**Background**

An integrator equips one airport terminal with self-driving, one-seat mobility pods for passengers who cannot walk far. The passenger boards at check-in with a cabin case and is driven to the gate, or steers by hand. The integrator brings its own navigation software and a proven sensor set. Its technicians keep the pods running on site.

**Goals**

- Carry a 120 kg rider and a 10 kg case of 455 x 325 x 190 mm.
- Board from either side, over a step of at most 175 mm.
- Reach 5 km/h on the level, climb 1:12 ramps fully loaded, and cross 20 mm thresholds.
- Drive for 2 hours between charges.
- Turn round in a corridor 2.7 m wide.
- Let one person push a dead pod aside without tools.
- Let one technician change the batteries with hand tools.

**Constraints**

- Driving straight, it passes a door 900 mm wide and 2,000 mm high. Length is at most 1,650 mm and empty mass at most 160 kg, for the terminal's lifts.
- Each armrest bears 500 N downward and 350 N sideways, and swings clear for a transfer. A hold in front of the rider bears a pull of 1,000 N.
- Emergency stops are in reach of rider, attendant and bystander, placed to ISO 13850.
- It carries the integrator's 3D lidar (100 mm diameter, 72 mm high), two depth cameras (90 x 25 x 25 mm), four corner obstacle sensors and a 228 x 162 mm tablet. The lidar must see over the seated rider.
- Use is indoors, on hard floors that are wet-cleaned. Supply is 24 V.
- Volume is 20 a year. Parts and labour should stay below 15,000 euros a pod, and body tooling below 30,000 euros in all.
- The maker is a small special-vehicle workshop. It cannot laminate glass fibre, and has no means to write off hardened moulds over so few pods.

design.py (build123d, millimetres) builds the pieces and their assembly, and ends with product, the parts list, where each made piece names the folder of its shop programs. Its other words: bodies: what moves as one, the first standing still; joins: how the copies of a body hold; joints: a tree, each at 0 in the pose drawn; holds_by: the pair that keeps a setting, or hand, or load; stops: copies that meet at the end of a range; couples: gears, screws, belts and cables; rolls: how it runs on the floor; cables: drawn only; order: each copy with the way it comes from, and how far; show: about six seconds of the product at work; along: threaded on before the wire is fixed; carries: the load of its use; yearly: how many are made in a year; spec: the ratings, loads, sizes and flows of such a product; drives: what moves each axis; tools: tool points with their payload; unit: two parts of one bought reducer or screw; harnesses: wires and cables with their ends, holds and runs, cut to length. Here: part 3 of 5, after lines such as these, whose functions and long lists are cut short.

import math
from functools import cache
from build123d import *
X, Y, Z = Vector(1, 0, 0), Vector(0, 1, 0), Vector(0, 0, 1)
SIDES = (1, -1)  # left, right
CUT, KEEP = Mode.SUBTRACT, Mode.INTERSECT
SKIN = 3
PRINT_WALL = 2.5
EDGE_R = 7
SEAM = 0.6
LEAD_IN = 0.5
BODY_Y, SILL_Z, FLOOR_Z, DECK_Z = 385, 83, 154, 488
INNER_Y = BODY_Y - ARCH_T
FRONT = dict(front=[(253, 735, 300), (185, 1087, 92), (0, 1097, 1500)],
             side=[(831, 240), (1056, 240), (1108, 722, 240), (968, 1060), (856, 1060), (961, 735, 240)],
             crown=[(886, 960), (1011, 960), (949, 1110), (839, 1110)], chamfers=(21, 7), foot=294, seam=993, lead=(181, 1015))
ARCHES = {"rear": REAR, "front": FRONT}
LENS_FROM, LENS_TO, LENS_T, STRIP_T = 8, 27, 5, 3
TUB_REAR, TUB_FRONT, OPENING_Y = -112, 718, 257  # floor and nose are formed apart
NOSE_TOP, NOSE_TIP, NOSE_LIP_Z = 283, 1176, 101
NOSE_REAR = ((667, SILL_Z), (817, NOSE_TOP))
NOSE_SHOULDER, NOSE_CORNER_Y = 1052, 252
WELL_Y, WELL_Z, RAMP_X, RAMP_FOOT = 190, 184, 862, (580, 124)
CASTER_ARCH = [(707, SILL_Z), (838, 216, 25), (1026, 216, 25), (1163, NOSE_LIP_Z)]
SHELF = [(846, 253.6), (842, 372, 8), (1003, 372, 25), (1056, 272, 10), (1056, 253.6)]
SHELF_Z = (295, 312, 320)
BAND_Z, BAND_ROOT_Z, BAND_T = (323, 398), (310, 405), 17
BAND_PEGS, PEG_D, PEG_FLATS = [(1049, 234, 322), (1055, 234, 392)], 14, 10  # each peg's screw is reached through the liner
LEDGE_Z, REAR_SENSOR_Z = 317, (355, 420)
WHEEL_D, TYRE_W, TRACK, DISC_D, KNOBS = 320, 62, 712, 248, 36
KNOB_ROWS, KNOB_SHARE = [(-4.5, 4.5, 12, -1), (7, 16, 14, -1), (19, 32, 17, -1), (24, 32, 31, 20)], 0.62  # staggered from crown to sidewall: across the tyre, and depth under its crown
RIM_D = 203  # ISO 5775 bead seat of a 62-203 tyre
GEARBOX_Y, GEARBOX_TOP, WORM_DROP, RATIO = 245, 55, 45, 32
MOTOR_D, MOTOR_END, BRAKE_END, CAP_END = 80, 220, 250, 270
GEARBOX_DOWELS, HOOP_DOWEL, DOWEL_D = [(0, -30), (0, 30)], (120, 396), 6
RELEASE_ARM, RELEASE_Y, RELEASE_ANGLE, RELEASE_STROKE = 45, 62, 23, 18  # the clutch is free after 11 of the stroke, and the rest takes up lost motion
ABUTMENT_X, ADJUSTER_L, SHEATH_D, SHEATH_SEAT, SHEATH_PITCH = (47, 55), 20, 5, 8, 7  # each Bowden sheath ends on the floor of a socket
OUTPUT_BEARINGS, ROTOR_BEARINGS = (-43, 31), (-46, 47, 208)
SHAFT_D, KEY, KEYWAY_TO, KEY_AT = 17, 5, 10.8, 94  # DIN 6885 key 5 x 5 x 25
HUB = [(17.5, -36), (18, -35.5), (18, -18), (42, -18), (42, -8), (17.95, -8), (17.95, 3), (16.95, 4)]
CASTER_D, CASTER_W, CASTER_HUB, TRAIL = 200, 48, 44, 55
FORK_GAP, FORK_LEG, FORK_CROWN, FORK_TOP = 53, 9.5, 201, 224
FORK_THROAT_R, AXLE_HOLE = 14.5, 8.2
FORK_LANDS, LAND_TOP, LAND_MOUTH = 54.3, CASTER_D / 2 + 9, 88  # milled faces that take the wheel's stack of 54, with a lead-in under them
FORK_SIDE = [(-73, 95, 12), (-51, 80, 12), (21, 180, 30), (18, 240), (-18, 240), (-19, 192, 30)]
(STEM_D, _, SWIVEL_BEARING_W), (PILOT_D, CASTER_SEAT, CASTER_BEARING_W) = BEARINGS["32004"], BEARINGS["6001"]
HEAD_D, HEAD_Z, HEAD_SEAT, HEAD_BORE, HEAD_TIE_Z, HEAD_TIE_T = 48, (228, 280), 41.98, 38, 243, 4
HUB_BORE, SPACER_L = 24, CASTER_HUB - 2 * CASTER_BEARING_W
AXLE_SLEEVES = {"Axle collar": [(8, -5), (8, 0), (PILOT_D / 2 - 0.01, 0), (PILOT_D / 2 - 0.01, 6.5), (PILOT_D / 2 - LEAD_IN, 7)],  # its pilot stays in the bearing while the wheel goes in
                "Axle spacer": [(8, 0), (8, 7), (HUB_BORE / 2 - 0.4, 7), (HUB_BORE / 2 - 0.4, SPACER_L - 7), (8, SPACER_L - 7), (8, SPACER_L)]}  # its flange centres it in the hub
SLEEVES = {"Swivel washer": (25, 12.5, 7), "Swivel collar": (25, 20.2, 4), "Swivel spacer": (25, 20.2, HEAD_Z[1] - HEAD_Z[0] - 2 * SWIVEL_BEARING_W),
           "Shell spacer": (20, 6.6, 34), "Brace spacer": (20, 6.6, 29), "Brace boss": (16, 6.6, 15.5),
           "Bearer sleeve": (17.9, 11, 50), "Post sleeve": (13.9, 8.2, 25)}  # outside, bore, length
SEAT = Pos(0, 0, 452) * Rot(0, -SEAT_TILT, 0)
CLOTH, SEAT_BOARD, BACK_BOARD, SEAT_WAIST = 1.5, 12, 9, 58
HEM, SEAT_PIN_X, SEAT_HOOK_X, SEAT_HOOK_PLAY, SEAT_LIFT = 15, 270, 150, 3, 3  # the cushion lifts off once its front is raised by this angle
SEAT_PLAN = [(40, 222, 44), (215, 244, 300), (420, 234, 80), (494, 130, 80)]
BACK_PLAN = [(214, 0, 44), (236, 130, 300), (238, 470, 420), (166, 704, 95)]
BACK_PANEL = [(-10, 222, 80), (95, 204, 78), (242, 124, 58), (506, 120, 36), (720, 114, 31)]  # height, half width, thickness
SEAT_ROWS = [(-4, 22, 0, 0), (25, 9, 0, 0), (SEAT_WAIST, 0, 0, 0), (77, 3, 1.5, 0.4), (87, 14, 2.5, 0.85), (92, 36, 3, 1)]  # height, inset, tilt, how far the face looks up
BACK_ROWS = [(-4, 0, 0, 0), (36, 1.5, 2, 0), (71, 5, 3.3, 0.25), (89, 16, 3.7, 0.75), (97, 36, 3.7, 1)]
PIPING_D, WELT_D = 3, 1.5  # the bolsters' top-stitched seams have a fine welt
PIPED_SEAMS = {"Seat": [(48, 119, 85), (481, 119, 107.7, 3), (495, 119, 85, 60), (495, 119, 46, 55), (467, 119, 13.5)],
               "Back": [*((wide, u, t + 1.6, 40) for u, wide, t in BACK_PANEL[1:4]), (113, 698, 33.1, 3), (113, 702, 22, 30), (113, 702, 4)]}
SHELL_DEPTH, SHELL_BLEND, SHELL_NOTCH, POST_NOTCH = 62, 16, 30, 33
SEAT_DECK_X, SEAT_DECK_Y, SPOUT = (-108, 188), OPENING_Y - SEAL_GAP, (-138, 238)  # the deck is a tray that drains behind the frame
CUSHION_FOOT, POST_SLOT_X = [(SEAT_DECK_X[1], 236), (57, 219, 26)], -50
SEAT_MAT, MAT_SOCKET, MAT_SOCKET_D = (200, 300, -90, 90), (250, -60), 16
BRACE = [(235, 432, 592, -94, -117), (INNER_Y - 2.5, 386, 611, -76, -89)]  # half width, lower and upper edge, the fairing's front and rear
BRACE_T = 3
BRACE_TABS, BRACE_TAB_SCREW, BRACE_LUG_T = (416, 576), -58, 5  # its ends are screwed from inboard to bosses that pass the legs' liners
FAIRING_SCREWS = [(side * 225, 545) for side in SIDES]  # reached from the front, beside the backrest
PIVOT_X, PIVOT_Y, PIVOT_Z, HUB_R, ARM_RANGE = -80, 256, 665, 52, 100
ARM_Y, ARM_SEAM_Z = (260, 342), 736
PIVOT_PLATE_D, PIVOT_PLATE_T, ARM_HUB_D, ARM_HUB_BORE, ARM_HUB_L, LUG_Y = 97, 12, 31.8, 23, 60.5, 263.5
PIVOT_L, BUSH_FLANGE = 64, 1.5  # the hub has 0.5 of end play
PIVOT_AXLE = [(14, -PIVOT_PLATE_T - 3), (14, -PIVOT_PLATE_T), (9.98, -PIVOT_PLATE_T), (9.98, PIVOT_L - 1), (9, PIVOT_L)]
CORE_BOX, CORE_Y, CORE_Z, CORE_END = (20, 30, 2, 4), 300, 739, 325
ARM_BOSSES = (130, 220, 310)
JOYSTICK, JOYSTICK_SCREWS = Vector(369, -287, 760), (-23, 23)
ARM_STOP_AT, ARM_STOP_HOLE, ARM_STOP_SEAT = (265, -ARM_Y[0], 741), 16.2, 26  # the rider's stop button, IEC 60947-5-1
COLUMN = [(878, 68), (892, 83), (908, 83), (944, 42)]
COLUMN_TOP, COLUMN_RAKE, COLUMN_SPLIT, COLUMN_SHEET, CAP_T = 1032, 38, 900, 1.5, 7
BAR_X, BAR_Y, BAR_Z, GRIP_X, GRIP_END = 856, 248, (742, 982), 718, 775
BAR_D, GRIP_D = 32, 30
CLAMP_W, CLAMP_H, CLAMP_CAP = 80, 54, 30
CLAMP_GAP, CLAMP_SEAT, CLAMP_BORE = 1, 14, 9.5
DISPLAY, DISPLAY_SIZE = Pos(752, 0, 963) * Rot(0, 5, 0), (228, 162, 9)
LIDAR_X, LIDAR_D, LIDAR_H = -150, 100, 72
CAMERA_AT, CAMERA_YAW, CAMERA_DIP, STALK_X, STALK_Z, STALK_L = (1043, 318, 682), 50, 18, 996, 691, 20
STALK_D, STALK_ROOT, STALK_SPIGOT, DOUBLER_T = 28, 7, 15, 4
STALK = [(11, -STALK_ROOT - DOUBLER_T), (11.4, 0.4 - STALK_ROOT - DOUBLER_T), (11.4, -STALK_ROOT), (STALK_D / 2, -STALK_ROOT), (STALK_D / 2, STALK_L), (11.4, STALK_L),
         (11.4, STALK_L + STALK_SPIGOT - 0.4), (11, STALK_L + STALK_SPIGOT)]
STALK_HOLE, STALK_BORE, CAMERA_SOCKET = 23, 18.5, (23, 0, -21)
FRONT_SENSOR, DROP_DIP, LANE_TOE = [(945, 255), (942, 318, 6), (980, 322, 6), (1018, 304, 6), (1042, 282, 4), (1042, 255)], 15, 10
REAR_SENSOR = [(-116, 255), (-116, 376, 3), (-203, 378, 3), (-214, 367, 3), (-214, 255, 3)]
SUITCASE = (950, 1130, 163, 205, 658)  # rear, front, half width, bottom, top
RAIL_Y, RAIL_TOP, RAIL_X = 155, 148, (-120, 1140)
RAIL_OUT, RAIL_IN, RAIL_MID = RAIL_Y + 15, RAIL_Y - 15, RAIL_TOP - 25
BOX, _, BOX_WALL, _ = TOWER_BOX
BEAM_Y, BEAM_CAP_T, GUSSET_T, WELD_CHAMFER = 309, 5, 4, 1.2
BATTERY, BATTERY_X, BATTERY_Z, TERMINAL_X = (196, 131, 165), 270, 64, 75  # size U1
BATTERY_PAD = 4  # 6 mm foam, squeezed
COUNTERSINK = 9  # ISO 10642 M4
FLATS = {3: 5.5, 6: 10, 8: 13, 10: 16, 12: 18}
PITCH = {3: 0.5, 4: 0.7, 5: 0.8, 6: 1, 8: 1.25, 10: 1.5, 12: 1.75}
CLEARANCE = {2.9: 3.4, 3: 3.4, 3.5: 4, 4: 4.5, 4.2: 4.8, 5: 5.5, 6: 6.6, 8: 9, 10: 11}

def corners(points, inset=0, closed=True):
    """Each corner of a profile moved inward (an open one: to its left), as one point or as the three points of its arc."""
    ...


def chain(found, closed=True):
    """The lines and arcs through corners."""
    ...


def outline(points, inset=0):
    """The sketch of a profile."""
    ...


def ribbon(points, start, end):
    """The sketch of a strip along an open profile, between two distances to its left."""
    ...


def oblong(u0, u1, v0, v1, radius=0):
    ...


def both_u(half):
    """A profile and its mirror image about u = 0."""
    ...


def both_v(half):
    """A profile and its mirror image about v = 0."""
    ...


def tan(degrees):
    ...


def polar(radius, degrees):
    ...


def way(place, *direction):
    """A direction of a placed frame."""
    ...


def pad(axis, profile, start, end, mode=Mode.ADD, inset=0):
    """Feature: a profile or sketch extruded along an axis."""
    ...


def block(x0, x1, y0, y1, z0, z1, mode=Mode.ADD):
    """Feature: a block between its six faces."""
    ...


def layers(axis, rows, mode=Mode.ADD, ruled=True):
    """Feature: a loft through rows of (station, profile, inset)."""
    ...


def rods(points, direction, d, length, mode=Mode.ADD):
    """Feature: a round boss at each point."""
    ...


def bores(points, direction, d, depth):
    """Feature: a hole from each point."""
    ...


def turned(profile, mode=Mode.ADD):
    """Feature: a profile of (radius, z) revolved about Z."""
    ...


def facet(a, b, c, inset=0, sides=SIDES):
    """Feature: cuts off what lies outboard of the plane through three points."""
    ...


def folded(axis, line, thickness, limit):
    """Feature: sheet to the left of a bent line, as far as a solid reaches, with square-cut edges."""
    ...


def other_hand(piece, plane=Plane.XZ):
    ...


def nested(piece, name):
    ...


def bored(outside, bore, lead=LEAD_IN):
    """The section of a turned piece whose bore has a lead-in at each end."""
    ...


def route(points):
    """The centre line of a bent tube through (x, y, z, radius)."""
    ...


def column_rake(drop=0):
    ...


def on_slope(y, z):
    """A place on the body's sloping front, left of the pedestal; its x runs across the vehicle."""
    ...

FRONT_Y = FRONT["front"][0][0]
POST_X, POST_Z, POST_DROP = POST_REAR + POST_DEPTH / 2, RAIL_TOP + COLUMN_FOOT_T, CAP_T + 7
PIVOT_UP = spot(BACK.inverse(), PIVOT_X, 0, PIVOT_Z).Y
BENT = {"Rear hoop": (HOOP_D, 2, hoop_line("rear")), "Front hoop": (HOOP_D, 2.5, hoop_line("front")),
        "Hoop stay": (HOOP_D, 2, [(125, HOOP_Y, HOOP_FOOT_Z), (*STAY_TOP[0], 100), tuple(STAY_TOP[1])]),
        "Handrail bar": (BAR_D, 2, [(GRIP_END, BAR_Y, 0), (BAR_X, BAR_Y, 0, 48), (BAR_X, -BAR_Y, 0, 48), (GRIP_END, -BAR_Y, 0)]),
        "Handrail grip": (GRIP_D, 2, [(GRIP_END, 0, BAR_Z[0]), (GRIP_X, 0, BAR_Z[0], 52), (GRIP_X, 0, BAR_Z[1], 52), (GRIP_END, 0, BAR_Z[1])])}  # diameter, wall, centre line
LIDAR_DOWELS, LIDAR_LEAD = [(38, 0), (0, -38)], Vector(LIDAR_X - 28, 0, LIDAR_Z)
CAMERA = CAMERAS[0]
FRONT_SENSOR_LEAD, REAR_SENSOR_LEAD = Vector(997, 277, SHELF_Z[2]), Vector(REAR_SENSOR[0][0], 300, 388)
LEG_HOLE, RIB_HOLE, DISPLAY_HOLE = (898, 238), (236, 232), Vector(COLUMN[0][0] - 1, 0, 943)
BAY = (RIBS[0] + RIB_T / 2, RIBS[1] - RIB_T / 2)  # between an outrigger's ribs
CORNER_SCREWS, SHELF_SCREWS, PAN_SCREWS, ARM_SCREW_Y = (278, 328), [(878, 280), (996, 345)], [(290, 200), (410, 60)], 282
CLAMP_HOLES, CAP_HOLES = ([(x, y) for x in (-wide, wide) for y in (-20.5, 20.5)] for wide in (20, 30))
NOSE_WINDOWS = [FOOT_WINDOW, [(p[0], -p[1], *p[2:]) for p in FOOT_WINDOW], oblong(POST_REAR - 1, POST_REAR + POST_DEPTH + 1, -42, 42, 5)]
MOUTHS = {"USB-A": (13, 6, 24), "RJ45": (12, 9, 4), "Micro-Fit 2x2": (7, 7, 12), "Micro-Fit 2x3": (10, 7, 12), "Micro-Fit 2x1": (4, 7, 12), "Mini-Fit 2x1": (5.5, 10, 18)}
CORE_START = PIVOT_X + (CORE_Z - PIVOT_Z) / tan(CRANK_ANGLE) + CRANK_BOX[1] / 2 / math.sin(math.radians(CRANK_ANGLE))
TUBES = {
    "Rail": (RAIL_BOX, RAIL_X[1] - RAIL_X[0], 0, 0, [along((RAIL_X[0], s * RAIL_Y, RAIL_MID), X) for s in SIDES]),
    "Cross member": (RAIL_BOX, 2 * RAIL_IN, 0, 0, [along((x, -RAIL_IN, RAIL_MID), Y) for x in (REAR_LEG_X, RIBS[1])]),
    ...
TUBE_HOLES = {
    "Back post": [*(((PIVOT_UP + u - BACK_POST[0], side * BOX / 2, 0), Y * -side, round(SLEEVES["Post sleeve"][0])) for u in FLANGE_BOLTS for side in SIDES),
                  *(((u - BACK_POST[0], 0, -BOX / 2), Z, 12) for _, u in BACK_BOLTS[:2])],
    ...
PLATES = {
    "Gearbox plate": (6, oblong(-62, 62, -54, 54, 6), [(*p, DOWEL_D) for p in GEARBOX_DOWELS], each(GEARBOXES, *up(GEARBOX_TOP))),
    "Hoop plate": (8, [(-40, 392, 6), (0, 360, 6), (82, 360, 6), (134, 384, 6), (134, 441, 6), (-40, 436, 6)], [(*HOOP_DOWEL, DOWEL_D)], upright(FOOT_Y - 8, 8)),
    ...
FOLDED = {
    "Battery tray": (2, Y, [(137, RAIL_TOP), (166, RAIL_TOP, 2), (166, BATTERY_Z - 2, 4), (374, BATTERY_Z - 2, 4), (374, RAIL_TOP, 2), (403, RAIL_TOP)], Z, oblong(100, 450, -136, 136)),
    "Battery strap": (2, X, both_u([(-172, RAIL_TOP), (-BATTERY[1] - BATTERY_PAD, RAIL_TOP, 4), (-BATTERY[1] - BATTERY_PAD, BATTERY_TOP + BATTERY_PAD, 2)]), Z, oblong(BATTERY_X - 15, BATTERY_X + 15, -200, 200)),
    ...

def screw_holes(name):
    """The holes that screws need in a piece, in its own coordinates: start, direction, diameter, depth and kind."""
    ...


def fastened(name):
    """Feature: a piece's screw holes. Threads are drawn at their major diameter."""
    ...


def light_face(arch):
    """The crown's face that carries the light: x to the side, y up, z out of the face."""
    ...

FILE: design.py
# Nose


@cache
def nose_body(wall=0):
    """Both wings, the ramp and the luggage well; it runs on below the trim line."""
    (x0, z0), (x1, z1) = NOSE_REAR
    rake = (x1 - x0) / (z1 - z0)
    side = lambda x, z: (x, BODY_Y - (z - SILL_Z) * tan(1.2), z)
    with BuildPart() as well:
        pad(Y, [RAMP_FOOT, (RAMP_X, WELL_Z, 40), (1250, WELL_Z), (1250, 350), (RAMP_FOOT[0], 350)], -250, 250, inset=-EDGE_R)
        facet((0, WELL_Y, WELL_Z), (1, WELL_Y, WELL_Z), (0, WELL_Y + 4, NOSE_TOP), -EDGE_R)
        fillet([e for e in well.edges() if abs(e.center().Y) > 100 and e.center().Z < WELL_Z], EDGE_R + 4)
    with BuildPart() as core:
        pad(Y, [(x0 - 50 * rake, z0 - 50), (NOSE_TIP + 3, z0 - 50), (NOSE_TIP, FLOOR_Z), (NOSE_SHOULDER, z1, 50), (x1, z1, 50)], -400, 400, inset=EDGE_R)
        facet(side(0, 0), side(1, 0), side(0, 100), EDGE_R)
        facet(side(1040, 251), (NOSE_TIP, NOSE_CORNER_Y, FLOOR_Z), (NOSE_TIP + 3, NOSE_CORNER_Y, 70), EDGE_R)
        facet(side(0, 251), side(1, 251), (0, 370, z1), EDGE_R)
        facet(side(x0 + 12, z0), side(826, 251), (x1, 370, z1), EDGE_R)
        facet((NOSE_TIP - 15, NOSE_CORNER_Y + 14, FLOOR_Z), (NOSE_TIP, NOSE_CORNER_Y - 22, FLOOR_Z), (NOSE_TIP + 3, NOSE_CORNER_Y - 22, 50), EDGE_R)
        add(well.part, mode=CUT)
    with BuildPart() as part:
        add(core.part.solid().offset_3d(None, EDGE_R - wall))
    return part.part


def nose_waste():
    """All that lies under the nose's trim line."""
    with BuildPart() as part:
        for side in SIDES:
            pad(Y, [(600, 0), (600, SILL_Z), *CASTER_ARCH, (1250, NOSE_LIP_Z), (1250, 0)], side * 225, side * 450)
        block(800, 1250, -225, 225, 0, NOSE_LIP_Z)
        pad(X, both_u([(385, 20), (312, FLOOR_Z - 2.5, 25)]), 600, 800)
    return part.part


def make_nose():
    with BuildPart() as part:
        add(nose_body())
        add(nose_waste(), mode=CUT)
        add(nose_body(SKIN), mode=CUT)
        for window in NOSE_WINDOWS:
            pad(Z, window, WELL_Z - 10, NOSE_TOP + 1, CUT)
        fastened("Nose")
    return part.part


@cache
def make_shelf():
    """The left ledge that carries a front sensor."""
    low, edge, high = SHELF_Z
    with BuildPart() as part:
        plan = [(SHELF[0][0], 200), *SHELF[1:-1], (SHELF[-1][0], 200)]
        layers(Z, [(low, plan, 2), (edge, plan, 0), (high, plan, 7)])
        block(800, 1100, SHELF[0][1], 400, low, high, KEEP)
        pad(Z, plan, low, high - SKIN, CUT, 7)
        rods([(x, y, low) for x, y in SHELF_SCREWS], Z, 14, high - low - 1)
        bores([FRONT_SENSOR_LEAD], -Z, 16, 5)
        fastened("Left shelf")
    return part.part


def make_band():
    """Holds the suitcase in the well; its pegs pass the legs' skins and are screwed to the hoop's gussets."""
    def section(x, y, heading, z0, z1):
        profile = [(-BAND_T, z0), (-6, z0), (0, z0 + 6), (0, z1 - 6), (-6, z1), (-BAND_T, z1)]
        return Pos(x, y) * Rot(0, 0, heading) * (Plane.XZ * outline(profile).outer_wire())

    peg = (figure((0, 0, PEG_D)) & outline(oblong(-PEG_FLATS / 2, PEG_FLATS / 2, -PEG_D, PEG_D))).face()
    half = [(1055, 249, 90, *BAND_ROOT_Z), (1148, 210, 57, BAND_Z[0] - 2, BAND_Z[1] + 1), (1174, 176, 16, *BAND_Z), (1180, 80, 2, *BAND_Z)]
    with BuildPart() as part:
        add(Solid.make_loft([section(*row) for row in half + [(x, -y, -h, *z) for x, y, h, *z in half[::-1]]], True))
        pad(Y, FRONT["side"], -300, 300, CUT)
        for side in SIDES:
            layers(Y, [(side * y, [(1000, 329), (x, 344, 4), (x, 374, 4), (1000, 385)], 0) for y, x in ((150, 1128), (260, 1205))], CUT)
            for x, y, z in BAND_PEGS:
                pad(X, Pos(side * y, z) * peg, x - 8, x + 28)
        fastened("Luggage band")
    return nested(part.part, "Luggage band")


# Seat


def seat_plan(z):
    """The cushion's plan: its front is undercut below the waist."""
    under = max(SEAT_WAIST - z, 0)
    return both_v([(x - under * 0.25 * (x > 400), y + under * 0.22 * (y > 200), r) for x, y, r in SEAT_PLAN])


def seat_section(z, inset, tilt, up, wall):
    return Pos(0, 0, z - wall * up) * Rot(0, -tilt, 0) * chain(corners(seat_plan(z), inset + wall * math.sqrt(1 - up * up)))


def back_section(z, inset, tilt, up, wall):
    return Pos(0, 0, z - wall * up) * Rot(-tilt, 0, 0) * chain(corners(both_u(BACK_PLAN), inset + wall * math.sqrt(1 - up * up)))


@cache
def seat_body(wall=0):
    with BuildPart() as part:
        add(Solid.make_loft([seat_section(*row, wall) for row in SEAT_ROWS]))
        dish = lambda z: both_u([(122, z - 11), (260, z + 9), (260, z + 60)])
        layers(X, [(x, dish(SEAT_ROWS[-1][0] + x * tan(3)), -wall) for x in (0, 520)], CUT)
    return part.part


@cache
def back_body(wall=0):
    with BuildPart() as part:
        add(Solid.make_loft([back_section(*row, wall) for row in BACK_ROWS]))
        layers(Y, [(u, both_u([(wide, t), (wide + 150, t + 55), (wide + 150, 200)]), -wall) for u, wide, t in BACK_PANEL], CUT)
    return part.part


UPHOLSTERY = {"Seat": seat_body, "Back": back_body}


def make_foam(body, board):
    with BuildPart() as part:
        add(body(CLOTH))
        split(bisect_by=Plane.XY.offset(board))
    return part.part


@cache
def make_piping(which):
    """The cord in the left seam of the middle panel."""
    seam = route(PIPED_SEAMS[which])
    with BuildPart() as part:
        with BuildSketch(Plane(seam @ 0, z_dir=seam % 0)):
            Circle(PIPING_D / 2)
        sweep(path=seam)
    return part.part


@cache
def make_welt(which):
    """The seam round the left bolster, as far as the piping."""
    if which == "Seat":
        seam, aside = seat_section(*SEAT_ROWS[2], -WELT_D / 2), Y
    else:
        seam, aside = back_section(*BACK_ROWS[2], -WELT_D / 2), X
    with BuildPart() as part:
        with BuildSketch(Plane(seam @ 0, z_dir=seam % 0)):
            Circle(WELT_D / 2)
        sweep(path=seam)
        split(bisect_by=Plane(PIPED_SEAMS[which][-1], z_dir=aside).offset(PIPING_D / 2))
    return part.part


@cache
def cover_body(which):
    with BuildPart() as part:
        add(UPHOLSTERY[which]())
        split(bisect_by=Plane.XY)
        fillet(part.faces().sort_by(Axis.Z)[0].edges(), 2 * CLOTH)
    return part.part


def make_cover(which):
    """Its hem is turned under the board, into a rebate. Its sewn panels are drawn as one stretched skin"""
    body = UPHOLSTERY[which]
    with BuildPart() as part:
        add(cover_body(which))
        add(body(CLOTH).split(Plane.XY.offset(CLOTH)), mode=CUT)
        pad(Z, PLATES[f"{which} board"][1], -1, CLOTH + 1, CUT, HEM)
    return part.part


def seat_deck_line():
    return both_u([(-SEAT_DECK_Y, 50), (-SEAT_DECK_Y, 0, 3 * SKIN)])


def make_seat_deck():
    """Roofs the power bay: its sides rise to the tub's edges, and it slides out forward."""
    (rear, front), (spout, wide) = SEAT_DECK_X, SPOUT
    with BuildPart() as limit:
        pad(Z, both_v([(spout, wide, 5), (rear, wide), (rear, OPENING_Y), (front, OPENING_Y)]), -1, 50)
        pad(Z, both_v(CUSHION_FOOT), -1, 50, CUT, -3)
        for side in SIDES:
            pad(Z, oblong(spout - 10, POST_SLOT_X, side * RAIL_IN, side * RAIL_OUT, 3), -1, 50, CUT)
        for face in (Plane.XY.offset(DECK_Z - 1), Plane(on_slope(0, DECK_Z)).offset(-2)):
            split(bisect_by=Plane(SEAT.inverse() * face.location), keep=Keep.BOTTOM)
    with BuildPart() as part:
        folded(X, seat_deck_line(), SKIN, limit.part)
        fastened("Seat deck")
    return part.part


def make_seat_switch():
    """A contact mat under the foam; its socket passes the seat board"""
    with BuildPart() as part:
        pad(Z, oblong(*SEAT_MAT, 10), SEAT_BOARD, SEAT_BOARD + 1)
        rods([(*MAT_SOCKET, 0)], Z, MAT_SOCKET_D, SEAT_BOARD)
        with Locations(MAT_SOCKET):
            Box(*MOUTHS["Micro-Fit 2x2"], mode=CUT)
    return part.part


@cache
def shell_body(wall=0):
    with BuildPart() as part:
        layers(Z, [(z, both_u(BACK_PLAN), inset) for z, inset in ((10, wall - 1), (12 - SHELL_DEPTH + 0.5 * wall, 4 + wall), (wall - SHELL_DEPTH, 18 + 0.37 * wall))])
        fillet([e for e in part.edges().filter_by(Plane.XY) if e.center().Z < 0], SHELL_BLEND - wall)
        split(bisect_by=Plane((0, 600, -SHELL_DEPTH), z_dir=(0, -0.3, 1)).offset(wall))
    return part.part


def make_back_shell():
    half = SHELL_NOTCH / 2
    with BuildPart() as part:
        add(shell_body())
        add(shell_body(SKIN), mode=CUT)
        split(bisect_by=Plane.XY, keep=Keep.BOTTOM)
        for side in SIDES:
            pad(Y, oblong(side * RAIL_Y - half, side * RAIL_Y + half, -POST_NOTCH, 5), -10, 20, CUT)
        pad(X, oblong(PIVOT_UP - half, PIVOT_UP + half, -BOX - 2, 5), -300, 300, CUT)
        fastened("Backrest shell")
    return part.part


def brace_window(side):
    return [(side * 272, 478, 8), (side * 380, 436), (side * 380, 552), (side * 272, 538, 8)]


@cache
def brace_body(wall=0):
    rows = [(side * y, [(u0, front + 2 * wall), (u1, front + 2 * wall), (u1, front - 4), (u1 - 13, rear), (u0 + 13, rear), (u0, front - 4)], wall) for side in SIDES for y, u0, u1, front, rear in BRACE]
    with BuildPart() as part:
        layers(X, sorted(rows))
        for side in SIDES:
            layers(Z, [(-125, brace_window(side), -16 - wall), (-65, brace_window(side), 5 - wall)], CUT)
    return part.part


def brace_between(start, end):
    with BuildPart() as part:
        add(brace_body())
        add(brace_body(PRINT_WALL), mode=CUT)
        block(start, end, 300, 700, -200, 0, KEEP)
    return part.part


def make_brace_fairing():
    wide, _, _, front, rear = BRACE[0]
    with BuildPart() as part:
        add(brace_between(-wide, wide))
        rods([(*p, front) for p in FAIRING_SCREWS], -Z, 11, front - rear - 1)
        fastened("Brace fairing")
    return nested(part.part, "Brace fairing")


@cache
def make_brace_wing():
    return brace_between(BRACE[0][0], INNER_Y)


def brace_line():
    (y0, _, _, z0, _), (y1, _, _, z1, _) = BRACE
    return both_u([(-y1, BRACE_TAB_SCREW + 12), (-y1, z1, BRACE_T + 4), (-y0, z0, 3 * BRACE_T)])


def make_brace():
    """Ties the backrest to the rear hoop: it slides in between the finished legs, and its four folded ends are screwed to the bosses."""
    (y0, low0, high0, *_), (y1, low1, high1, *_) = BRACE
    with BuildPart() as limit:
        pad(Z, both_u([(y0, low0), (y1 + 1, low1), (y1 + 1, high1 - 12), (y1 - 9, high1 - 12), (y1 - 12, high1 - 2), (y0, high0)]), -200, 0)
        for side in SIDES:
            pad(Z, brace_window(side), -200, 0, CUT)
    with BuildPart() as part:
        folded(Y, brace_line(), BRACE_T, limit.part)
        fastened("Brace")
    return part.part


# Armrests


@cache
def arm_body(wall=0):
    """The left armrest's outer form."""
    y0, y1 = ARM_Y
    with BuildPart() as part:
        tangent = lambda degrees: Vector(PIVOT_X, PIVOT_Z) + Vector(polar(HUB_R - wall, degrees))
        top = corners([(PIVOT_X + polar(HUB_R, 130)[0], PIVOT_Z + polar(HUB_R, 130)[1]), (-22, 771, 30), (412, 759, 8), (398, 724, 16), (50, 694, 70), (PIVOT_X + polar(HUB_R, -50)[0], PIVOT_Z + polar(HUB_R, -50)[1])], -wall, False)
        pad(Y, Face(Wire([*chain(top, False).edges(), Edge.make_three_point_arc(top[-1][0], tangent(220), top[0][0])])), y0 + wall, y1 - wall)
        facet((110, y1, 0), (110, y1, 1), (410, 313, 0), wall, (1,))
        fillet([e for e in part.edges() if abs((e % 0.5).Y) < 0.5 and not (abs((e % 0.5).Z) > 0.99 and 100 < e.center().X < 120)], 6 - wall)
    return part.part


@cache
def arm_half(upper):
    """The left armrest's skin above or below its seam, with screw bosses and the ribs that grip the core."""
    wide, high, *_ = CORE_BOX
    with BuildPart() as room:
        add(arm_body(PRINT_WALL))
        bores([(x, ARM_SCREW_Y, 650) for x in ARM_BOSSES], Z, 13, 150)
        for x in ARM_BOSSES:
            block(x - 4, x + 4, ARM_SCREW_Y, ARM_Y[1], 650, 800, CUT)
    with BuildPart() as part:
        add(arm_body())
        add(room.part, mode=CUT)
        split(bisect_by=Plane.XY.offset(ARM_SEAM_Z), keep=Keep.TOP if upper else Keep.BOTTOM)
        add((arm_body() & Pos(-200, 0, ARM_SEAM_Z - 0.5) * Solid.make_box(700, 400, 1)) - arm_body(0.8), mode=CUT)
        pad(X, oblong(CORE_Y - wide / 2, CORE_Y + wide / 2 + (0 if upper else 7.5), CORE_Z - high / 2, CORE_Z + high / 2), CORE_START, CORE_END, CUT, -0.2)
        if not upper:
            bores([(PIVOT_X, ARM_Y[0], PIVOT_Z)], Y, 2 * HUB_R - 13, PRINT_WALL + 1)
            bores([(PIVOT_X, ARM_Y[1], PIVOT_Z)], -Y, 25, PRINT_WALL + 1)
            bores([(x, ARM_SCREW_Y, ARM_SEAM_Z - 4) for x in ARM_BOSSES], -Z, 8.5, 50)
        fastened("Left armrest top" if upper else "Left armrest shell")
    return part.part


def make_armrest_shell(side):
    if side > 0:
        return nested(arm_half(False), "Left armrest shell")
    with BuildPart() as part:
        add(other_hand(arm_half(False)))
        bores([ARM_STOP_AT], -Y, ARM_STOP_SEAT + SEAM, PRINT_WALL + 1)
    return nested(part.part, "Right armrest shell")


def make_armrest_top(side):
    if side > 0:
        return nested(arm_half(True), "Left armrest top")
    with BuildPart() as part:
        add(other_hand(arm_half(True)))
        rods([JOYSTICK + (x, 0, -13) for x in JOYSTICK_SCREWS], Z, 8, 11.5)
        bores([JOYSTICK + Z * 5], -Z, 35.6, 20)
        rods([ARM_STOP_AT], -Y, ARM_STOP_SEAT, PRINT_WALL)
        bores([ARM_STOP_AT], -Y, ARM_STOP_HOLE, PRINT_WALL + 1)
        fastened("Right armrest top")
    return nested(part.part, "Right armrest top")


def make_pivot_collar():
    with BuildPart() as part:
        r = PIVOT_PLATE_D / 2 + 0.1
        turned([(r, -16), (r + 0.5, -16.5), (HUB_R, -16.5), (HUB_R, -8), (HUB_R - 1, -7), (HUB_R, -6), (HUB_R, 3, 2), (r - 3, 3), (r - 3, 0), (r, 0)])
    return part.part


# Drive wheel: z runs outward along the axle from the middle of the tyre


def make_tyre():
    r, w, bead = WHEEL_D / 2, TYRE_W / 2, RIM_D / 2
    carcass = lambda proud: both_v([(bead, w - 10), (bead + 6, w - 10), (bead + 14, w - 1 + proud / 4, 8), (r - 9 + proud, w - 4 + proud, 15 + proud / 2), (r - 4 + proud, 6)])
    rows = []
    for k, (z0, z1, deep, shallow) in enumerate(KNOB_ROWS):
        for side in SIDES[:1 + (k > 0)]:
            knob = (outline(carcass(4)) & outline(oblong(r - deep, r - shallow, *sorted((side * z0, side * z1))))).face()
            rows.append(Rot(0, 0, (k % 2 - KNOB_SHARE) * 180 / KNOBS) * Solid.revolve(Plane.XZ * knob, KNOB_SHARE * 360 / KNOBS, Axis.Z))
    with BuildPart() as part:
        turned(carcass(0))
        with PolarLocations(0, KNOBS):
            add(rows)
    return part.part


def make_rim():
    """Five spokes, and a bead inside the outer flange for the disc's clips."""
    r, w = RIM_D / 2, TYRE_W / 2 - 10
    with BuildPart() as part:
        turned([(18, -8), (r - 4, -8), (r - 4, -w - 3), (r + 6, -w - 3), (r + 6, -w), (r, -w), (r, w), (r + 6, w), (r + 6, w + 3), (r - 5, w + 3), (r - 7, w), (r - 7, w - 4), (r - 4, w - 4), (r - 4, -2), (18, -2)])
        with BuildSketch(Plane.XY.offset(-10)):
            with PolarLocations(0, 5):
                add(outline([(50, -14, 8), (80, -37, 8), (94, 0, 50), (80, 37, 8), (50, 14, 8)]))
        extrude(amount=10, mode=CUT)
        fastened("Rim")
    return part.part


def make_hub():
    """Bore 17 H7 with a DIN 6885 keyway"""
    with BuildPart() as part:
        turned(bored(HUB, SHAFT_D))
        block(0, KEYWAY_TO, -KEY / 2, KEY / 2, -40, 10, CUT)
        fastened("Wheel hub")
    return part.part

def make_disc():
    """Five barbs on a thin ring snap behind the rim's bead, and let go over 45 degree ramps."""
    r, w, clip = DISC_D / 2, TYRE_W / 2, RIM_D / 2 - 7.2
    barb = Solid.revolve(Plane.XZ * outline([(clip - 1, w - 18), (clip - 0.6, w - 18), (clip + 0.9, w - 15.2), (clip + 0.9, w - 14.8), (clip - 0.2, w - 13.7), (clip - 1, w - 13.7)]), 8, Axis.Z)
    with BuildPart() as part:
        turned([(0, w + 5), (r - 2, w + 5, 3), (r, w + 0.5), (r - 3, w + 0.5), (r - 3, w + 2.5), (RIM_D / 2 + 2, w + 2.5), (RIM_D / 2 + 2, w - 7), (RIM_D / 2, w - 7), (RIM_D / 2, w + 2.5),
                (clip, w + 2.5), (clip, w - 16.5), (clip - 0.7, w - 18), (clip - 2, w - 18), (clip - 2, w + 2.5, 2), (0, w + 2.5)])
        with PolarLocations(0, 5):
            add(barb)
    return part.part


# Caster: the origin lies on the floor under the swivel; the wheel's z runs along its axle


def make_caster_tyre():
    r, w = CASTER_D / 2, CASTER_W / 2
    with BuildPart() as part:
        turned(both_v([(72, w - 4), (76, w), (80, w), (81, w - 1), (82, w), (r - 4, w, 15), (r, 3)]))
        for side in SIDES:
            with PolarLocations(r - 1.5, 24, 7.5 * (side > 0)):
                with Locations(Pos(0, 0, side * 14) * Rot(side * 25, 0, 0)):
                    Box(6, 2, 16, mode=CUT)
    return part.part


def make_caster_rim():
    """Five twin spokes; seats for two 6001 bearings."""
    w, seat = CASTER_HUB / 2, CASTER_SEAT / 2 - 0.02
    with BuildPart() as part:
        turned(both_v([(72, CASTER_W / 2 - 3), (67, CASTER_W / 2 - 3), (62, 12)]))
        Cylinder(19, CASTER_HUB)
        with PolarLocations(40, 5, -90):
            with Locations((0, 7), (0, -7)):
                Box(50, 4.5, 32)
        with PolarLocations(64, 5, -90):
            Cylinder(7.5, 38)
        turned(both_v([(0, w), (seat + LEAD_IN, w), (seat, w - LEAD_IN), (seat, w - CASTER_BEARING_W), (HUB_BORE / 2, w - CASTER_BEARING_W)]), CUT)
        for side in SIDES:
            turned(oblong(16.4, 17.4, side * (w - 0.8), side * w), CUT)
    return part.part


@cache
def fork_body():
    gap = FORK_GAP / 2
    with BuildPart() as part:
        pad(Y, FORK_SIDE, -40, 40)
        pad(X, both_u([(gap + FORK_LEG, 70), (gap + FORK_LEG, 198, 30), (17, FORK_TOP, 10)]), -100, 50, KEEP)
        flanks = [f for f in part.faces() if abs(f.normal_at().Y) > 0.1 or f.center().Z > FORK_TOP - 0.1]
        fillet([e for e in part.edges() if sum(e in f.edges() for f in flanks) == 1], 6)
        pad(X, both_u([(gap, 60), (gap, FORK_CROWN, FORK_THROAT_R)]), -100, 50, CUT)
        for side in SIDES:
            layers(Y, [(side * (gap + FORK_LEG + rise), [(-60, 141), (-10, 124), (-10, 125), (-60, 142)], -0.5 - rise) for rise in (-0.5, 0.1)], CUT)
    return part.part


def make_fork():
    with BuildPart() as part:
        add(fork_body())
        pad(X, both_u([(FORK_LANDS / 2 + 4, LAND_MOUTH - 4 / tan(30)), (FORK_LANDS / 2, LAND_MOUTH), (FORK_LANDS / 2, LAND_TOP)]), -100, 50, CUT)
        bores([(0, 0, FORK_TOP)], -Z, STEM_D, 30)
        bores([(-TRAIL, -50, CASTER_D / 2)], Y, AXLE_HOLE, 100)
    return part.part


# Column and handrail


def column_line(which):
    """The outer face of the rear panel or of the front cover, in plan."""
    rear, side, shoulder, front = [(*p, 2.5 * COLUMN_SHEET) for p in COLUMN]
    if which == "panel":
        return both_v([(COLUMN_SPLIT, side[1]), side, rear])
    return both_v([(COLUMN_SPLIT + SEAM, side[1]), shoulder, front])[::-1]


def make_column_sheet(which):
    with BuildPart() as limit:
        block(800, 1000, -100, 100, WELL_Z + SEAM, 1100)
        split(bisect_by=column_rake(CAP_T + 1), keep=Keep.BOTTOM)
    with BuildPart() as part:
        folded(Z, column_line(which), COLUMN_SHEET, limit.part)
        if which == "panel":
            bores([DISPLAY_HOLE], X, 18, 5)
        fastened(f"Column {which}")
    return part.part


def make_column_cap():
    plan = both_v([(*p, 5) for p in COLUMN])
    with BuildPart() as lid:
        pad(Z, plan, 900, 1100, inset=-1)
        split(bisect_by=column_rake(3), keep=Keep.BOTTOM)
        pad(Z, plan, 900, 1100, inset=2.5)
        split(bisect_by=column_rake(), keep=Keep.BOTTOM)
        split(bisect_by=column_rake(CAP_T))
        chamfer(lid.faces().sort_by(Axis((0, 0, 0), column_rake().z_dir))[-1].edges(), 1)
    with BuildPart() as part:
        pad(Z, plan, 900, 1100, inset=COLUMN_SHEET + 0.2)
        pad(Z, plan, 900, 1100, CUT, COLUMN_SHEET + 3)
        split(bisect_by=column_rake(CAP_T), keep=Keep.BOTTOM)
        split(bisect_by=column_rake(POST_DROP))
        add(lid.part)
    return part.part


def make_clamp(name):
    """A half of a handrail clamp: z runs from the bar's axis through the half."""
    high = COLUMN[0][0] - BAR_X if name == "Clamp base" else CLAMP_CAP
    with BuildPart() as part:
        pad(Z, oblong(-CLAMP_W / 2, CLAMP_W / 2, -CLAMP_H / 2, CLAMP_H / 2, 5), CLAMP_GAP / 2, high)
        bores([(-CLAMP_W, 0, 0)], X, BAR_D, 2 * CLAMP_W)
        fastened(name)
        if name == "Clamp base":
            for start, direction, d, depth, _ in screw_holes(name):
                bores([start], direction, d - PITCH[d], depth + 2)
        else:
            bores([(*p, CLAMP_SEAT) for p in CAP_HOLES], Z, CLAMP_BORE, high)
        if name == "Display clamp cap":
            bores([(0, 0, 0)], Z, 8, high)
    return part.part


def make_bent_tube(name):
    d, wall, points = BENT[name]
    path = route(points)
    with BuildPart() as part:
        with BuildSketch(Plane(points[0][:3], z_dir=Vector(points[1][:3]) - Vector(points[0][:3]))):
            Circle(d / 2)
            Circle(d / 2 - wall, mode=CUT)
        sweep(path=path)
    return part.part


# Bought sensors, controls and the suitcase


def make_lidar_base():
    with BuildPart() as part:
        turned([(0, 0), (LIDAR_D / 2 - 1, 0), (LIDAR_D / 2, 1), (LIDAR_D / 2, 20), (0, 20)])
        fastened("Lidar base")
        bores([(*p, 0) for p in LIDAR_DOWELS], Z, 4.05, 6)
        with Locations((LIDAR_LEAD.X - LIDAR_X, 0)):
            Box(*MOUTHS["RJ45"], mode=CUT)
    return part.part


def make_lidar_window():
    with BuildPart() as part:
        rods([(0, 0, 20)], Z, LIDAR_D - 1, LIDAR_H - 34)
    return part.part


def make_lidar_cap():
    with BuildPart() as part:
        turned([(0, LIDAR_H - 14), (LIDAR_D / 2, LIDAR_H - 14), (LIDAR_D / 2, LIDAR_H, 4), (0, LIDAR_H)])
    return part.part


def make_joystick():
    """Hall unit: the boot and the knob stand above z = 0, the flange lies under the armrest's skin."""
    with BuildPart() as part:
        turned([(0, -26), (13, -26), (13, -13), (17.5, -13), (17.5, 3, 1.5), (11, 6), (15, 8, 1), (8, 12), (11, 14, 1), (4, 18), (4, 20), (7.5, 24, 3), (9, 45, 3), (0, 45)])
        pad(Z, oblong(-28, 28, -12, 12, 5), -16, -13)
        fastened("Joystick")
    return part.part


def make_suitcase():
    """Hard cabin case with three stepped ribs on its lid."""
    x0, x1, w, z0, z1 = SUITCASE
    face = oblong(-w, w, z0, z1, 62)
    with BuildPart() as part:
        pad(X, face, x0, x1)
        fillet(part.edges().group_by(Axis.X)[0] + part.edges().group_by(Axis.X)[-1], 40)
        for k in range(3):
            rib = oblong(-w + 45 + 27 * k, w - 45 - 27 * k, z0 + 41 + 27 * k, z1 - 41 - 27 * k, 96 - 25 * k)
            layers(X, [(x1 + 3.5 * k, rib, 0), (x1 + 3.5 * (k + 1), rib, 6)])
    return part.part


def make_suitcase_trim():
    """Zip band with its two pulls, handle and feet."""
    x0, x1, w, z0, z1 = SUITCASE
    mid, face = (x0 + x1) / 2, oblong(-w, w, z0, z1, 62)
    with BuildPart() as part:
        pad(X, face, mid - 16, mid + 16, inset=-2)
        pad(X, face, mid - 16, mid + 16, CUT)
        pad(X, ribbon(both_u([(92, z1 + 1), (58, z1 + 17, 60)]), 0, 7), mid - 13, mid + 13)
        pad(X, face, mid - 16, mid + 16, CUT)
        for y in (-62, 62):
            pad(Y, oblong(x0 + 30, x1 - 22, WELL_Z, z0, 6), y - 14, y + 14)
        block(x1 - 50, x1 - 28, -62, 62, WELL_Z + 8, z0)
        for x, z in ((mid - 7, z1 - 108), (mid + 7, z1 - 100)):
            pad(Y, oblong(x - 5, x + 5, z, z + 34, 4), -w - 6, -w - 2)
    return part.part


@cache
def make_front_sensor():
    """Four faces watch the side. The front one, 45 degrees wide and toed in, watches the lane up to the band, and its lower window the floor 1.2 m ahead, for steps."""
    low = SHELF_Z[2]
    with BuildPart() as part:
        layers(Z, [(low, FRONT_SENSOR, 0), (low + 50, FRONT_SENSOR, 0), (low + 52, FRONT_SENSOR, 2)])
        for a, b in zip(FRONT_SENSOR[:4], FRONT_SENSOR[1:]):
            sensor_eyes(Vector(a[0], a[1], low + 26), Vector(b[0], b[1], low + 26))
        for z, dip in ((low + 35, 0), (low + 16, DROP_DIP)):
            bores([(FRONT_SENSOR[-1][0] + 3, 268, z)], (-1, tan(LANE_TOE), tan(dip)), 14, 7)
        fastened("Left front sensor")
    return part.part


@cache
def make_rear_sensor():
    low, high = REAR_SENSOR_Z
    with BuildPart() as part:
        layers(Z, [(low, REAR_SENSOR, 0), (high - 2, REAR_SENSOR, 0), (high, REAR_SENSOR, 2)])
        pad(Z, outline(REAR_SENSOR, -1) - outline(REAR_SENSOR, 0.8), high - 7, high - 6, CUT)  # the lid's seam
        _, front, side, rear, inner = (Vector(p[0], p[1], low) for p in REAR_SENSOR)
        sensor_eyes(inner + Z * 30, rear + Z * 30)
        for a, b, share, wide in ((front, side, 0.15, 7), (front, side, 0.6, 14), (side, rear, 0.5, 7)):
            with Locations(Plane(a + (b - a) * share + Z * 12, b - a, Z)):
                Box(wide, 4, 7, mode=CUT)
        fastened("Left rear sensor")
    return part.part


def sensor_eyes(a, b):
    """Feature: a sender's and a receiver's window in the face between two corners."""
    bores([a + (b - a) * share for share in (0.36, 0.64)], (b - a).cross(Z), min((b - a).length / 4.5, 17), 3)


def make_camera():
    """Stereo depth camera; it looks along z."""
    with BuildPart() as part:
        with BuildSketch():
            SlotOverall(90, 25)
        extrude(amount=-25)
        with BuildSketch():
            SlotOverall(83, 18)
        extrude(amount=-2, mode=CUT)
        with Locations(CAMERA_SOCKET):  # USB-C, in a well for the plug's body
            Box(8.4, 2.6, 13, mode=CUT)
            Box(13, 7.5, 5, align=(Align.CENTER, Align.CENTER, Align.MAX), mode=CUT)
        fastened("Camera")
    return part.part


def make_camera_glass():
    with BuildPart() as part:
        with BuildSketch():
            SlotOverall(83, 18)
        extrude(amount=-2)
        bores([(x, 0, 0) for x in (-32, -14, 14, 32)], -Z, 9, 1)
    return part.part


@cache
def make_camera_pod():
    """The left camera's hood, with a neck that sits on the stalk."""
    neck = (STALK_X, FRONT_Y + STALK_L, STALK_Z)
    with BuildPart() as part:
        with BuildSketch(Plane(CAMERA).offset(-4)):
            SlotOverall(101, 36)
        extrude(amount=-36)
        fillet([e for e in part.edges() if abs((e % 0.5).dot(way(CAMERA, 0, 0, 1))) < 0.5], 3.5)
        rods([neck], Y, STALK_D, 55)
        with BuildSketch(Plane(CAMERA)):
            SlotOverall(90.5, 25.2)
        extrude(amount=-25, mode=CUT)
        with Locations(CAMERA * Pos(0, 18, -20)):
            Box(54, 5, 18, mode=CUT)
        with Locations(CAMERA * Pos(CAMERA_SOCKET)):  # room for the plug and its way in
            Box(32, 15, 32, mode=CUT)
            Box(14, 8.5, 46, mode=CUT)
        bores([neck], Y, STALK_HOLE, STALK_SPIGOT + 1)
        bores([neck], Y, STALK_BORE, 53)
        fastened("Left camera pod")
    return part.part


def make_camera_stalk():
    with BuildPart() as part:
        turned(bored(STALK, STALK_BORE))
        fastened("Camera stalk")
    return part.part


def make_display():
    wide, high, thick = DISPLAY_SIZE
    with BuildPart() as part:
        pad(X, oblong(-wide / 2, wide / 2, -high / 2, high / 2, 8), 0, thick)
        chamfer(part.edges().group_by(Axis.X)[-1], 2)
        pad(X, oblong(-wide / 2, wide / 2, -high / 2, high / 2), 0, 0.4, CUT, 9)
    return part.part


def make_display_holder():
    """Sprung jaws on a ball joint that a wing nut locks; M8 stud."""
    (_, high, thick), face, z = DISPLAY_SIZE, BAR_X - CLAMP_CAP, BAR_Z[1]
    with BuildPart() as jaws:
        pad(Y, both_v([(thick + 9, high / 2 + 7, 3), (-3, high / 2 + 7, 2), (-3, high / 2 - 3), (0, high / 2 - 3), (0, high / 2), (thick, high / 2)]), -35, 35)
    with BuildPart() as part:
        add(DISPLAY * jaws.part)
        for start, d, length in ((face + 11, 8, 11), (face, 26, 22), (face - 22, 14, 22), (face - 40, 36, 18)):
            rods([(start, 0, z)], -X, d, length)
        pad(X, both_u([(7, z - 52, 6), (11, z, 30), (7, z + 52, 6)]), face - 19, face - 8)
    return part.part


def light_lead(arch):
    """Where a crown light's lead leaves the back of its strip."""
    face, (y, z), side = light_face(arch), (ARCHES[arch]["lead"]), -1 if arch == "rear" else 1
    return Vector(face.origin.X - (z - face.origin.Z) * face.z_dir.Z / face.z_dir.X, side * y, z) - face.z_dir * (LENS_T + STRIP_T - 1)


def make_side_strip():
    with BuildPart() as part:
        Box(STRIP_T, 24, 10)
    return part.part


# Frame


def make_tube(name):
    (wide, high, wall, corner), length, start, end, _ = TUBES[name]
    with BuildPart() as part:
        with BuildSketch(Plane.YZ.offset(-high)):
            RectangleRounded(wide, high, corner)
            RectangleRounded(wide - 2 * wall, high - 2 * wall, corner - wall, mode=CUT)
        extrude(amount=length + 2 * high)
        split(bisect_by=Plane((0, 0, 0), z_dir=(1, 0, -tan(start))))
        split(bisect_by=Plane((length, 0, 0), z_dir=(-1, 0, tan(end))))
        for point, direction, d in TUBE_HOLES.get(name, []):
            bores([point], direction, d, wall + 1)
        fastened(name)
    return part.part


def figure(shape):
    """The sketch of a profile, or of a circle given as x, y, diameter."""
    return outline(shape) if isinstance(shape, list) else Pos(*shape[:2]) * Face(Wire.make_circle(shape[2] / 2))


def make_plate(name):
    thickness, shape, openings, _ = PLATES[name]
    with BuildPart() as part:
        pad(Z, figure(shape), 0, thickness)
        for opening in openings:
            pad(Z, figure(opening), 0, thickness, CUT)
        fastened(name)
        if name == "Floor plate":
            with Locations(*[(p.X, p.Y, thickness) for p, *_ in screw_holes(name)]):
                CounterSinkHole(CLEARANCE[4] / 2, COUNTERSINK / 2, counter_sink_angle=90)
        if name in ("Seat board", "Back board"):
            pad(Z, outline(shape, -1) - outline(shape, HEM + 1), 0, CLOTH, CUT)
    return part.part


def make_folded(name):
    thickness, axis, line, view, profile = FOLDED[name]
    with BuildPart() as limit:
        pad(view, profile, -500, 500)
        if name == "Outrigger web":
            pad(view, oblong(BAY[0] + 24, BAY[1] - 24, 198, 258, 24), -500, 500, CUT)
    with BuildPart() as part:
        folded(axis, line, thickness, limit.part)
        fastened(name)
    return part.part


def head_tube_bore(seat=HEAD_SEAT):
    """From one end to the middle: a 42 N7 seat for a 32004 X bearing, which is bored after welding."""
    mouth = round(HEAD_SEAT) / 2 + LEAD_IN
    return [(mouth, 0), (seat / 2, mouth - seat / 2), (seat / 2, SWIVEL_BEARING_W), (HEAD_BORE / 2, SWIVEL_BEARING_W)]


def make_head_tube():
    length = HEAD_Z[1] - HEAD_Z[0]
    with BuildPart() as part:
        turned([(HEAD_D / 2, 0), *head_tube_bore(), *((r, length - z) for r, z in head_tube_bore()[::-1]), (HEAD_D / 2, length)])
    return part.part


def make_stud(outside):
    with BuildPart() as part:
        turned([(0, outside[0][1]), *outside, (0, outside[-1][1])])
    return part.part


def make_pivot_axle():
    with BuildPart() as part:
        add(make_stud(PIVOT_AXLE))
        fastened("Pivot axle")
        bores([Z * PIVOT_L], -Z, 6.8, 16)
    return part.part


def make_armrest_hub():
    """Bore 23 H7 for two flanged bushes, reamed after welding."""
    with BuildPart() as part:
        turned(bored([(ARM_HUB_D / 2, 0), (ARM_HUB_D / 2, ARM_HUB_L)], ARM_HUB_BORE))
    return part.part


def make_ring(outside, bore, length, start=0):
    with BuildPart() as part:
        turned(oblong(bore / 2, outside / 2, start, start + length))
    return part.part


def make_axle_sleeve(name):
    with BuildPart() as part:
        turned(bored(AXLE_SLEEVES[name], AXLE_HOLE))
    return part.part


def post_sleeve_outside():
    """Both ends have a weld chamfer, so that the seams can be dressed flush."""
    outside, _, length = SLEEVES["Post sleeve"]
    return [(outside / 2 - WELD_CHAMFER, 0), (outside / 2, WELD_CHAMFER), (outside / 2, length - WELD_CHAMFER), (outside / 2 - WELD_CHAMFER, length)]


def make_post_sleeve():
    _, bore, length = SLEEVES["Post sleeve"]
    with BuildPart() as part:
        turned([(bore / 2, 0), *post_sleeve_outside(), (bore / 2, length)])
    return part.part


# Gearmotor, bought; the teeth, and the sprung dogs between the worm wheel and its shaft, aren't drawn


def make_gearbox():
    with BuildPart() as part:
        pad(Y, [(-55, -72, 16), (55, -72), (55, GEARBOX_TOP), (-55, GEARBOX_TOP, 10)], -34, 34)
        block(-34, 34, -52, 52, GEARBOX_TOP - 14, GEARBOX_TOP)
        rods([(0, -55, 0)], Y, 58, 110)
        rods([(43, 0, -WORM_DROP)], X, MOTOR_D, 12)
        pad(X, oblong(-RELEASE_Y - 6, RELEASE_Y + 6, RELEASE_ARM - 8, RELEASE_ARM + 8, 5), *ABUTMENT_X)
        bores([(ABUTMENT_X[0], side * RELEASE_Y, RELEASE_ARM) for side in SIDES], X, 6, 10)
        bores([(0, -24, 0)], Y, 80, 48)
        bores([(0, -55, 0)], Y, 37, 110)
        for side in SIDES:
            bores([(0, side * OUTPUT_BEARINGS[1], 0)], Y * side, 42, 30)
        bores([(ROTOR_BEARINGS[0], 0, -WORM_DROP)], X, 26, 110)
        bores([(ROTOR_BEARINGS[0], 0, -WORM_DROP)], -X, 20, 2)
        bores([(*p, GEARBOX_TOP) for p in GEARBOX_DOWELS], -Z, DOWEL_D + 0.05, 7)
        fastened("Gearbox")
    return part.part


def key_sketch(tight=0):
    with BuildSketch(Plane((SHAFT_D / 2 - 3, 0, KEY_AT), Z, X)) as sketch:
        SlotOverall(25, KEY - tight)
    return sketch.sketch


def make_output_shaft():
    r, (back, front) = SHAFT_D / 2 - 0.01, OUTPUT_BEARINGS
    with BuildPart() as part:
        turned([(0, back), (10, back), (10, -front), (12.5, -front), (12.5, front), (10, front), (10, 73), (r, 73), (r, 112), (r - 1, 113), (5, 113), (5, 131), (4, 132), (0, 132)])
        extrude(key_sketch(tight=0.02), KEY, mode=CUT)
    return part.part


def make_output_seal():
    """DIN 3760 shaft seal 20 x 42 x 7; its lip and its rim are drawn as moulded."""
    with BuildPart() as part:
        turned([(21.2, 47), (21.2, 54), (11.5, 54), (9.4, 49), (10.5, 47.5), (13, 47.5), (13.5, 52), (19, 52), (19, 47)])
    return part.part


def make_key():
    with BuildPart() as part:
        extrude(key_sketch(), KEY)
    return part.part


def make_worm_wheel():
    with BuildPart() as part:
        turned(both_v([(12.5, 20), (19, 20), (19, 6), (28, 6), (28, 11), (38.5, 11), (38.5, 7), (36.5, 3)]))
    return part.part


def make_motor_stator():
    """Steel can with two magnets."""
    with BuildPart() as part:
        turned([(8, 55), (MOTOR_D / 2, 55), (MOTOR_D / 2, 195), (36, 195), (36, 168), (28, 168), (28, 80), (36, 80), (36, 60), (8, 60)])
        block(-8, 8, -35, 35, 80, 168, CUT)
    return part.part


def make_motor_end_shield():
    """With its two brush caps and the gland of the motor's lead."""
    with BuildPart() as part:
        turned([(36, 195), (MOTOR_D / 2, 195), (MOTOR_D / 2, MOTOR_END), (10, MOTOR_END), (10, 216), (13, 216), (13, 204), (36, 204)])
        for direction in (X, -X, Y):
            rods([direction * 38 + Z * 206], direction, 16, 7)
        fastened("Motor end shield")
    return part.part


def make_motor_rotor():
    with BuildPart() as part:
        turned([(0, 47), (5, 47), (5, 68), (20, 70, 6), (22, 84), (27.3, 84), (27.3, 164), (22, 164), (20, 178, 5), (12, 179), (12, 201), (6.5, 201), (6.5, 208), (5, 208), (5, 260), (0, 260)])
        block(4, 6, -5, 5, MOTOR_END, 260, CUT)
    return part.part


def make_worm():
    with BuildPart() as part:
        turned([(0, -46), (5, -46), (5, -38), (6.5, -38), (6.5, -22), (8, -20), (8, 20), (6.5, 22), (6.5, 47), (0, 47)])
    return part.part


def make_brake():
    """Coil body and armature."""
    with BuildPart() as part:
        turned([(25, MOTOR_END), (35, MOTOR_END), (35, BRAKE_END), (6, BRAKE_END), (6, MOTOR_END + 6.5), (25, MOTOR_END + 6.5)])
        fastened("Brake")
    return part.part


def make_clutch_lever():
    """Its spindle turns in the gearbox's plug. Pulled forward, it cams the dogs out of the worm wheel, and the drive wheel runs free."""
    with BuildPart() as part:
        turned([(0, -44), (9, -44), (9, -46.9), (5.98, -46.9), (5.98, -54.1), (11, -54.1), (11, -RELEASE_Y - 2), (0, -RELEASE_Y - 2)])
        pad(Z, both_v([(0, 9), (RELEASE_ARM, 4)]), -RELEASE_Y - 2, -RELEASE_Y + 2)
        rods([(RELEASE_ARM, 0, -RELEASE_Y - 4)], Z, 10, 8)
        bores([(RELEASE_ARM, -6, -RELEASE_Y)], Y, 3, 12)
    return part.part


def make_cable_adjuster():
    """M6 barrel with 5 mm of adjustment each way; its locknut is drawn in one with it"""
    with BuildPart() as part:
        rods([(0, 0, -13)], Z, 6, 13 + ADJUSTER_L)
        hexagon(FLATS[6], 0, 3)
        hexagon(8, 8, ADJUSTER_L - 8)
        bores([Z * ADJUSTER_L], -Z, SHEATH_D + 0.2, SHEATH_SEAT)
        bores([Z * ADJUSTER_L], -Z, 2.2, 13 + ADJUSTER_L)
    return part.part


def make_rotor_disc(d, start, thickness):
    """The brake's friction disc or the encoder's wheel, on the flat of the motor's shaft."""
    with BuildPart() as part:
        turned(oblong(5.01, d / 2, start, start + thickness))
        block(4.01, 6, -4, 4, start, start + thickness)
    return part.part


def make_encoder():
    with BuildPart() as part:
        pad(Z, oblong(-25, 25, -5, 5, 4), BRAKE_END, BRAKE_END + 3)
        rods([(0, 0, BRAKE_END)], Z, 34, 14)
        bores([(0, 0, BRAKE_END)], Z, 28, 12)
        fastened("Encoder")
    return part.part


def make_brake_cap():
    r = MOTOR_D / 2
    with BuildPart() as part:
        turned([(r - 2, MOTOR_END), (r, MOTOR_END), (r, CAP_END, 6), (0, CAP_END), (0, CAP_END - 2), (r - 2, CAP_END - 2, 4)])
        rods([(*polar(29, a), BRAKE_END) for a in (220, 320)], Z, 8, CAP_END - BRAKE_END - 1)
        block(-14, 16, 30, 45, MOTOR_END, CAP_END - 6, CUT)
        fastened("Brake cap")
    return part.part


# Electrics, bought but for the board


def make_battery():
    long, wide, high = BATTERY
    with BuildPart() as part:
        pad(Z, oblong(-long / 2, long / 2, -wide / 2, wide / 2, 6), 0, high)
        chamfer(part.edges().filter_by(Plane.XY), 2)
        terminals = [(x, 0, high) for x in (-TERMINAL_X, TERMINAL_X)]
        rods(terminals, Z, 18, 5)
        rods(terminals, Z, 6, 15)
    return part.part


def make_battery_pad():
    with BuildPart() as part:
        block(-15, 15, -35, 35, 0, BATTERY_PAD + 0.4)
    return part.part
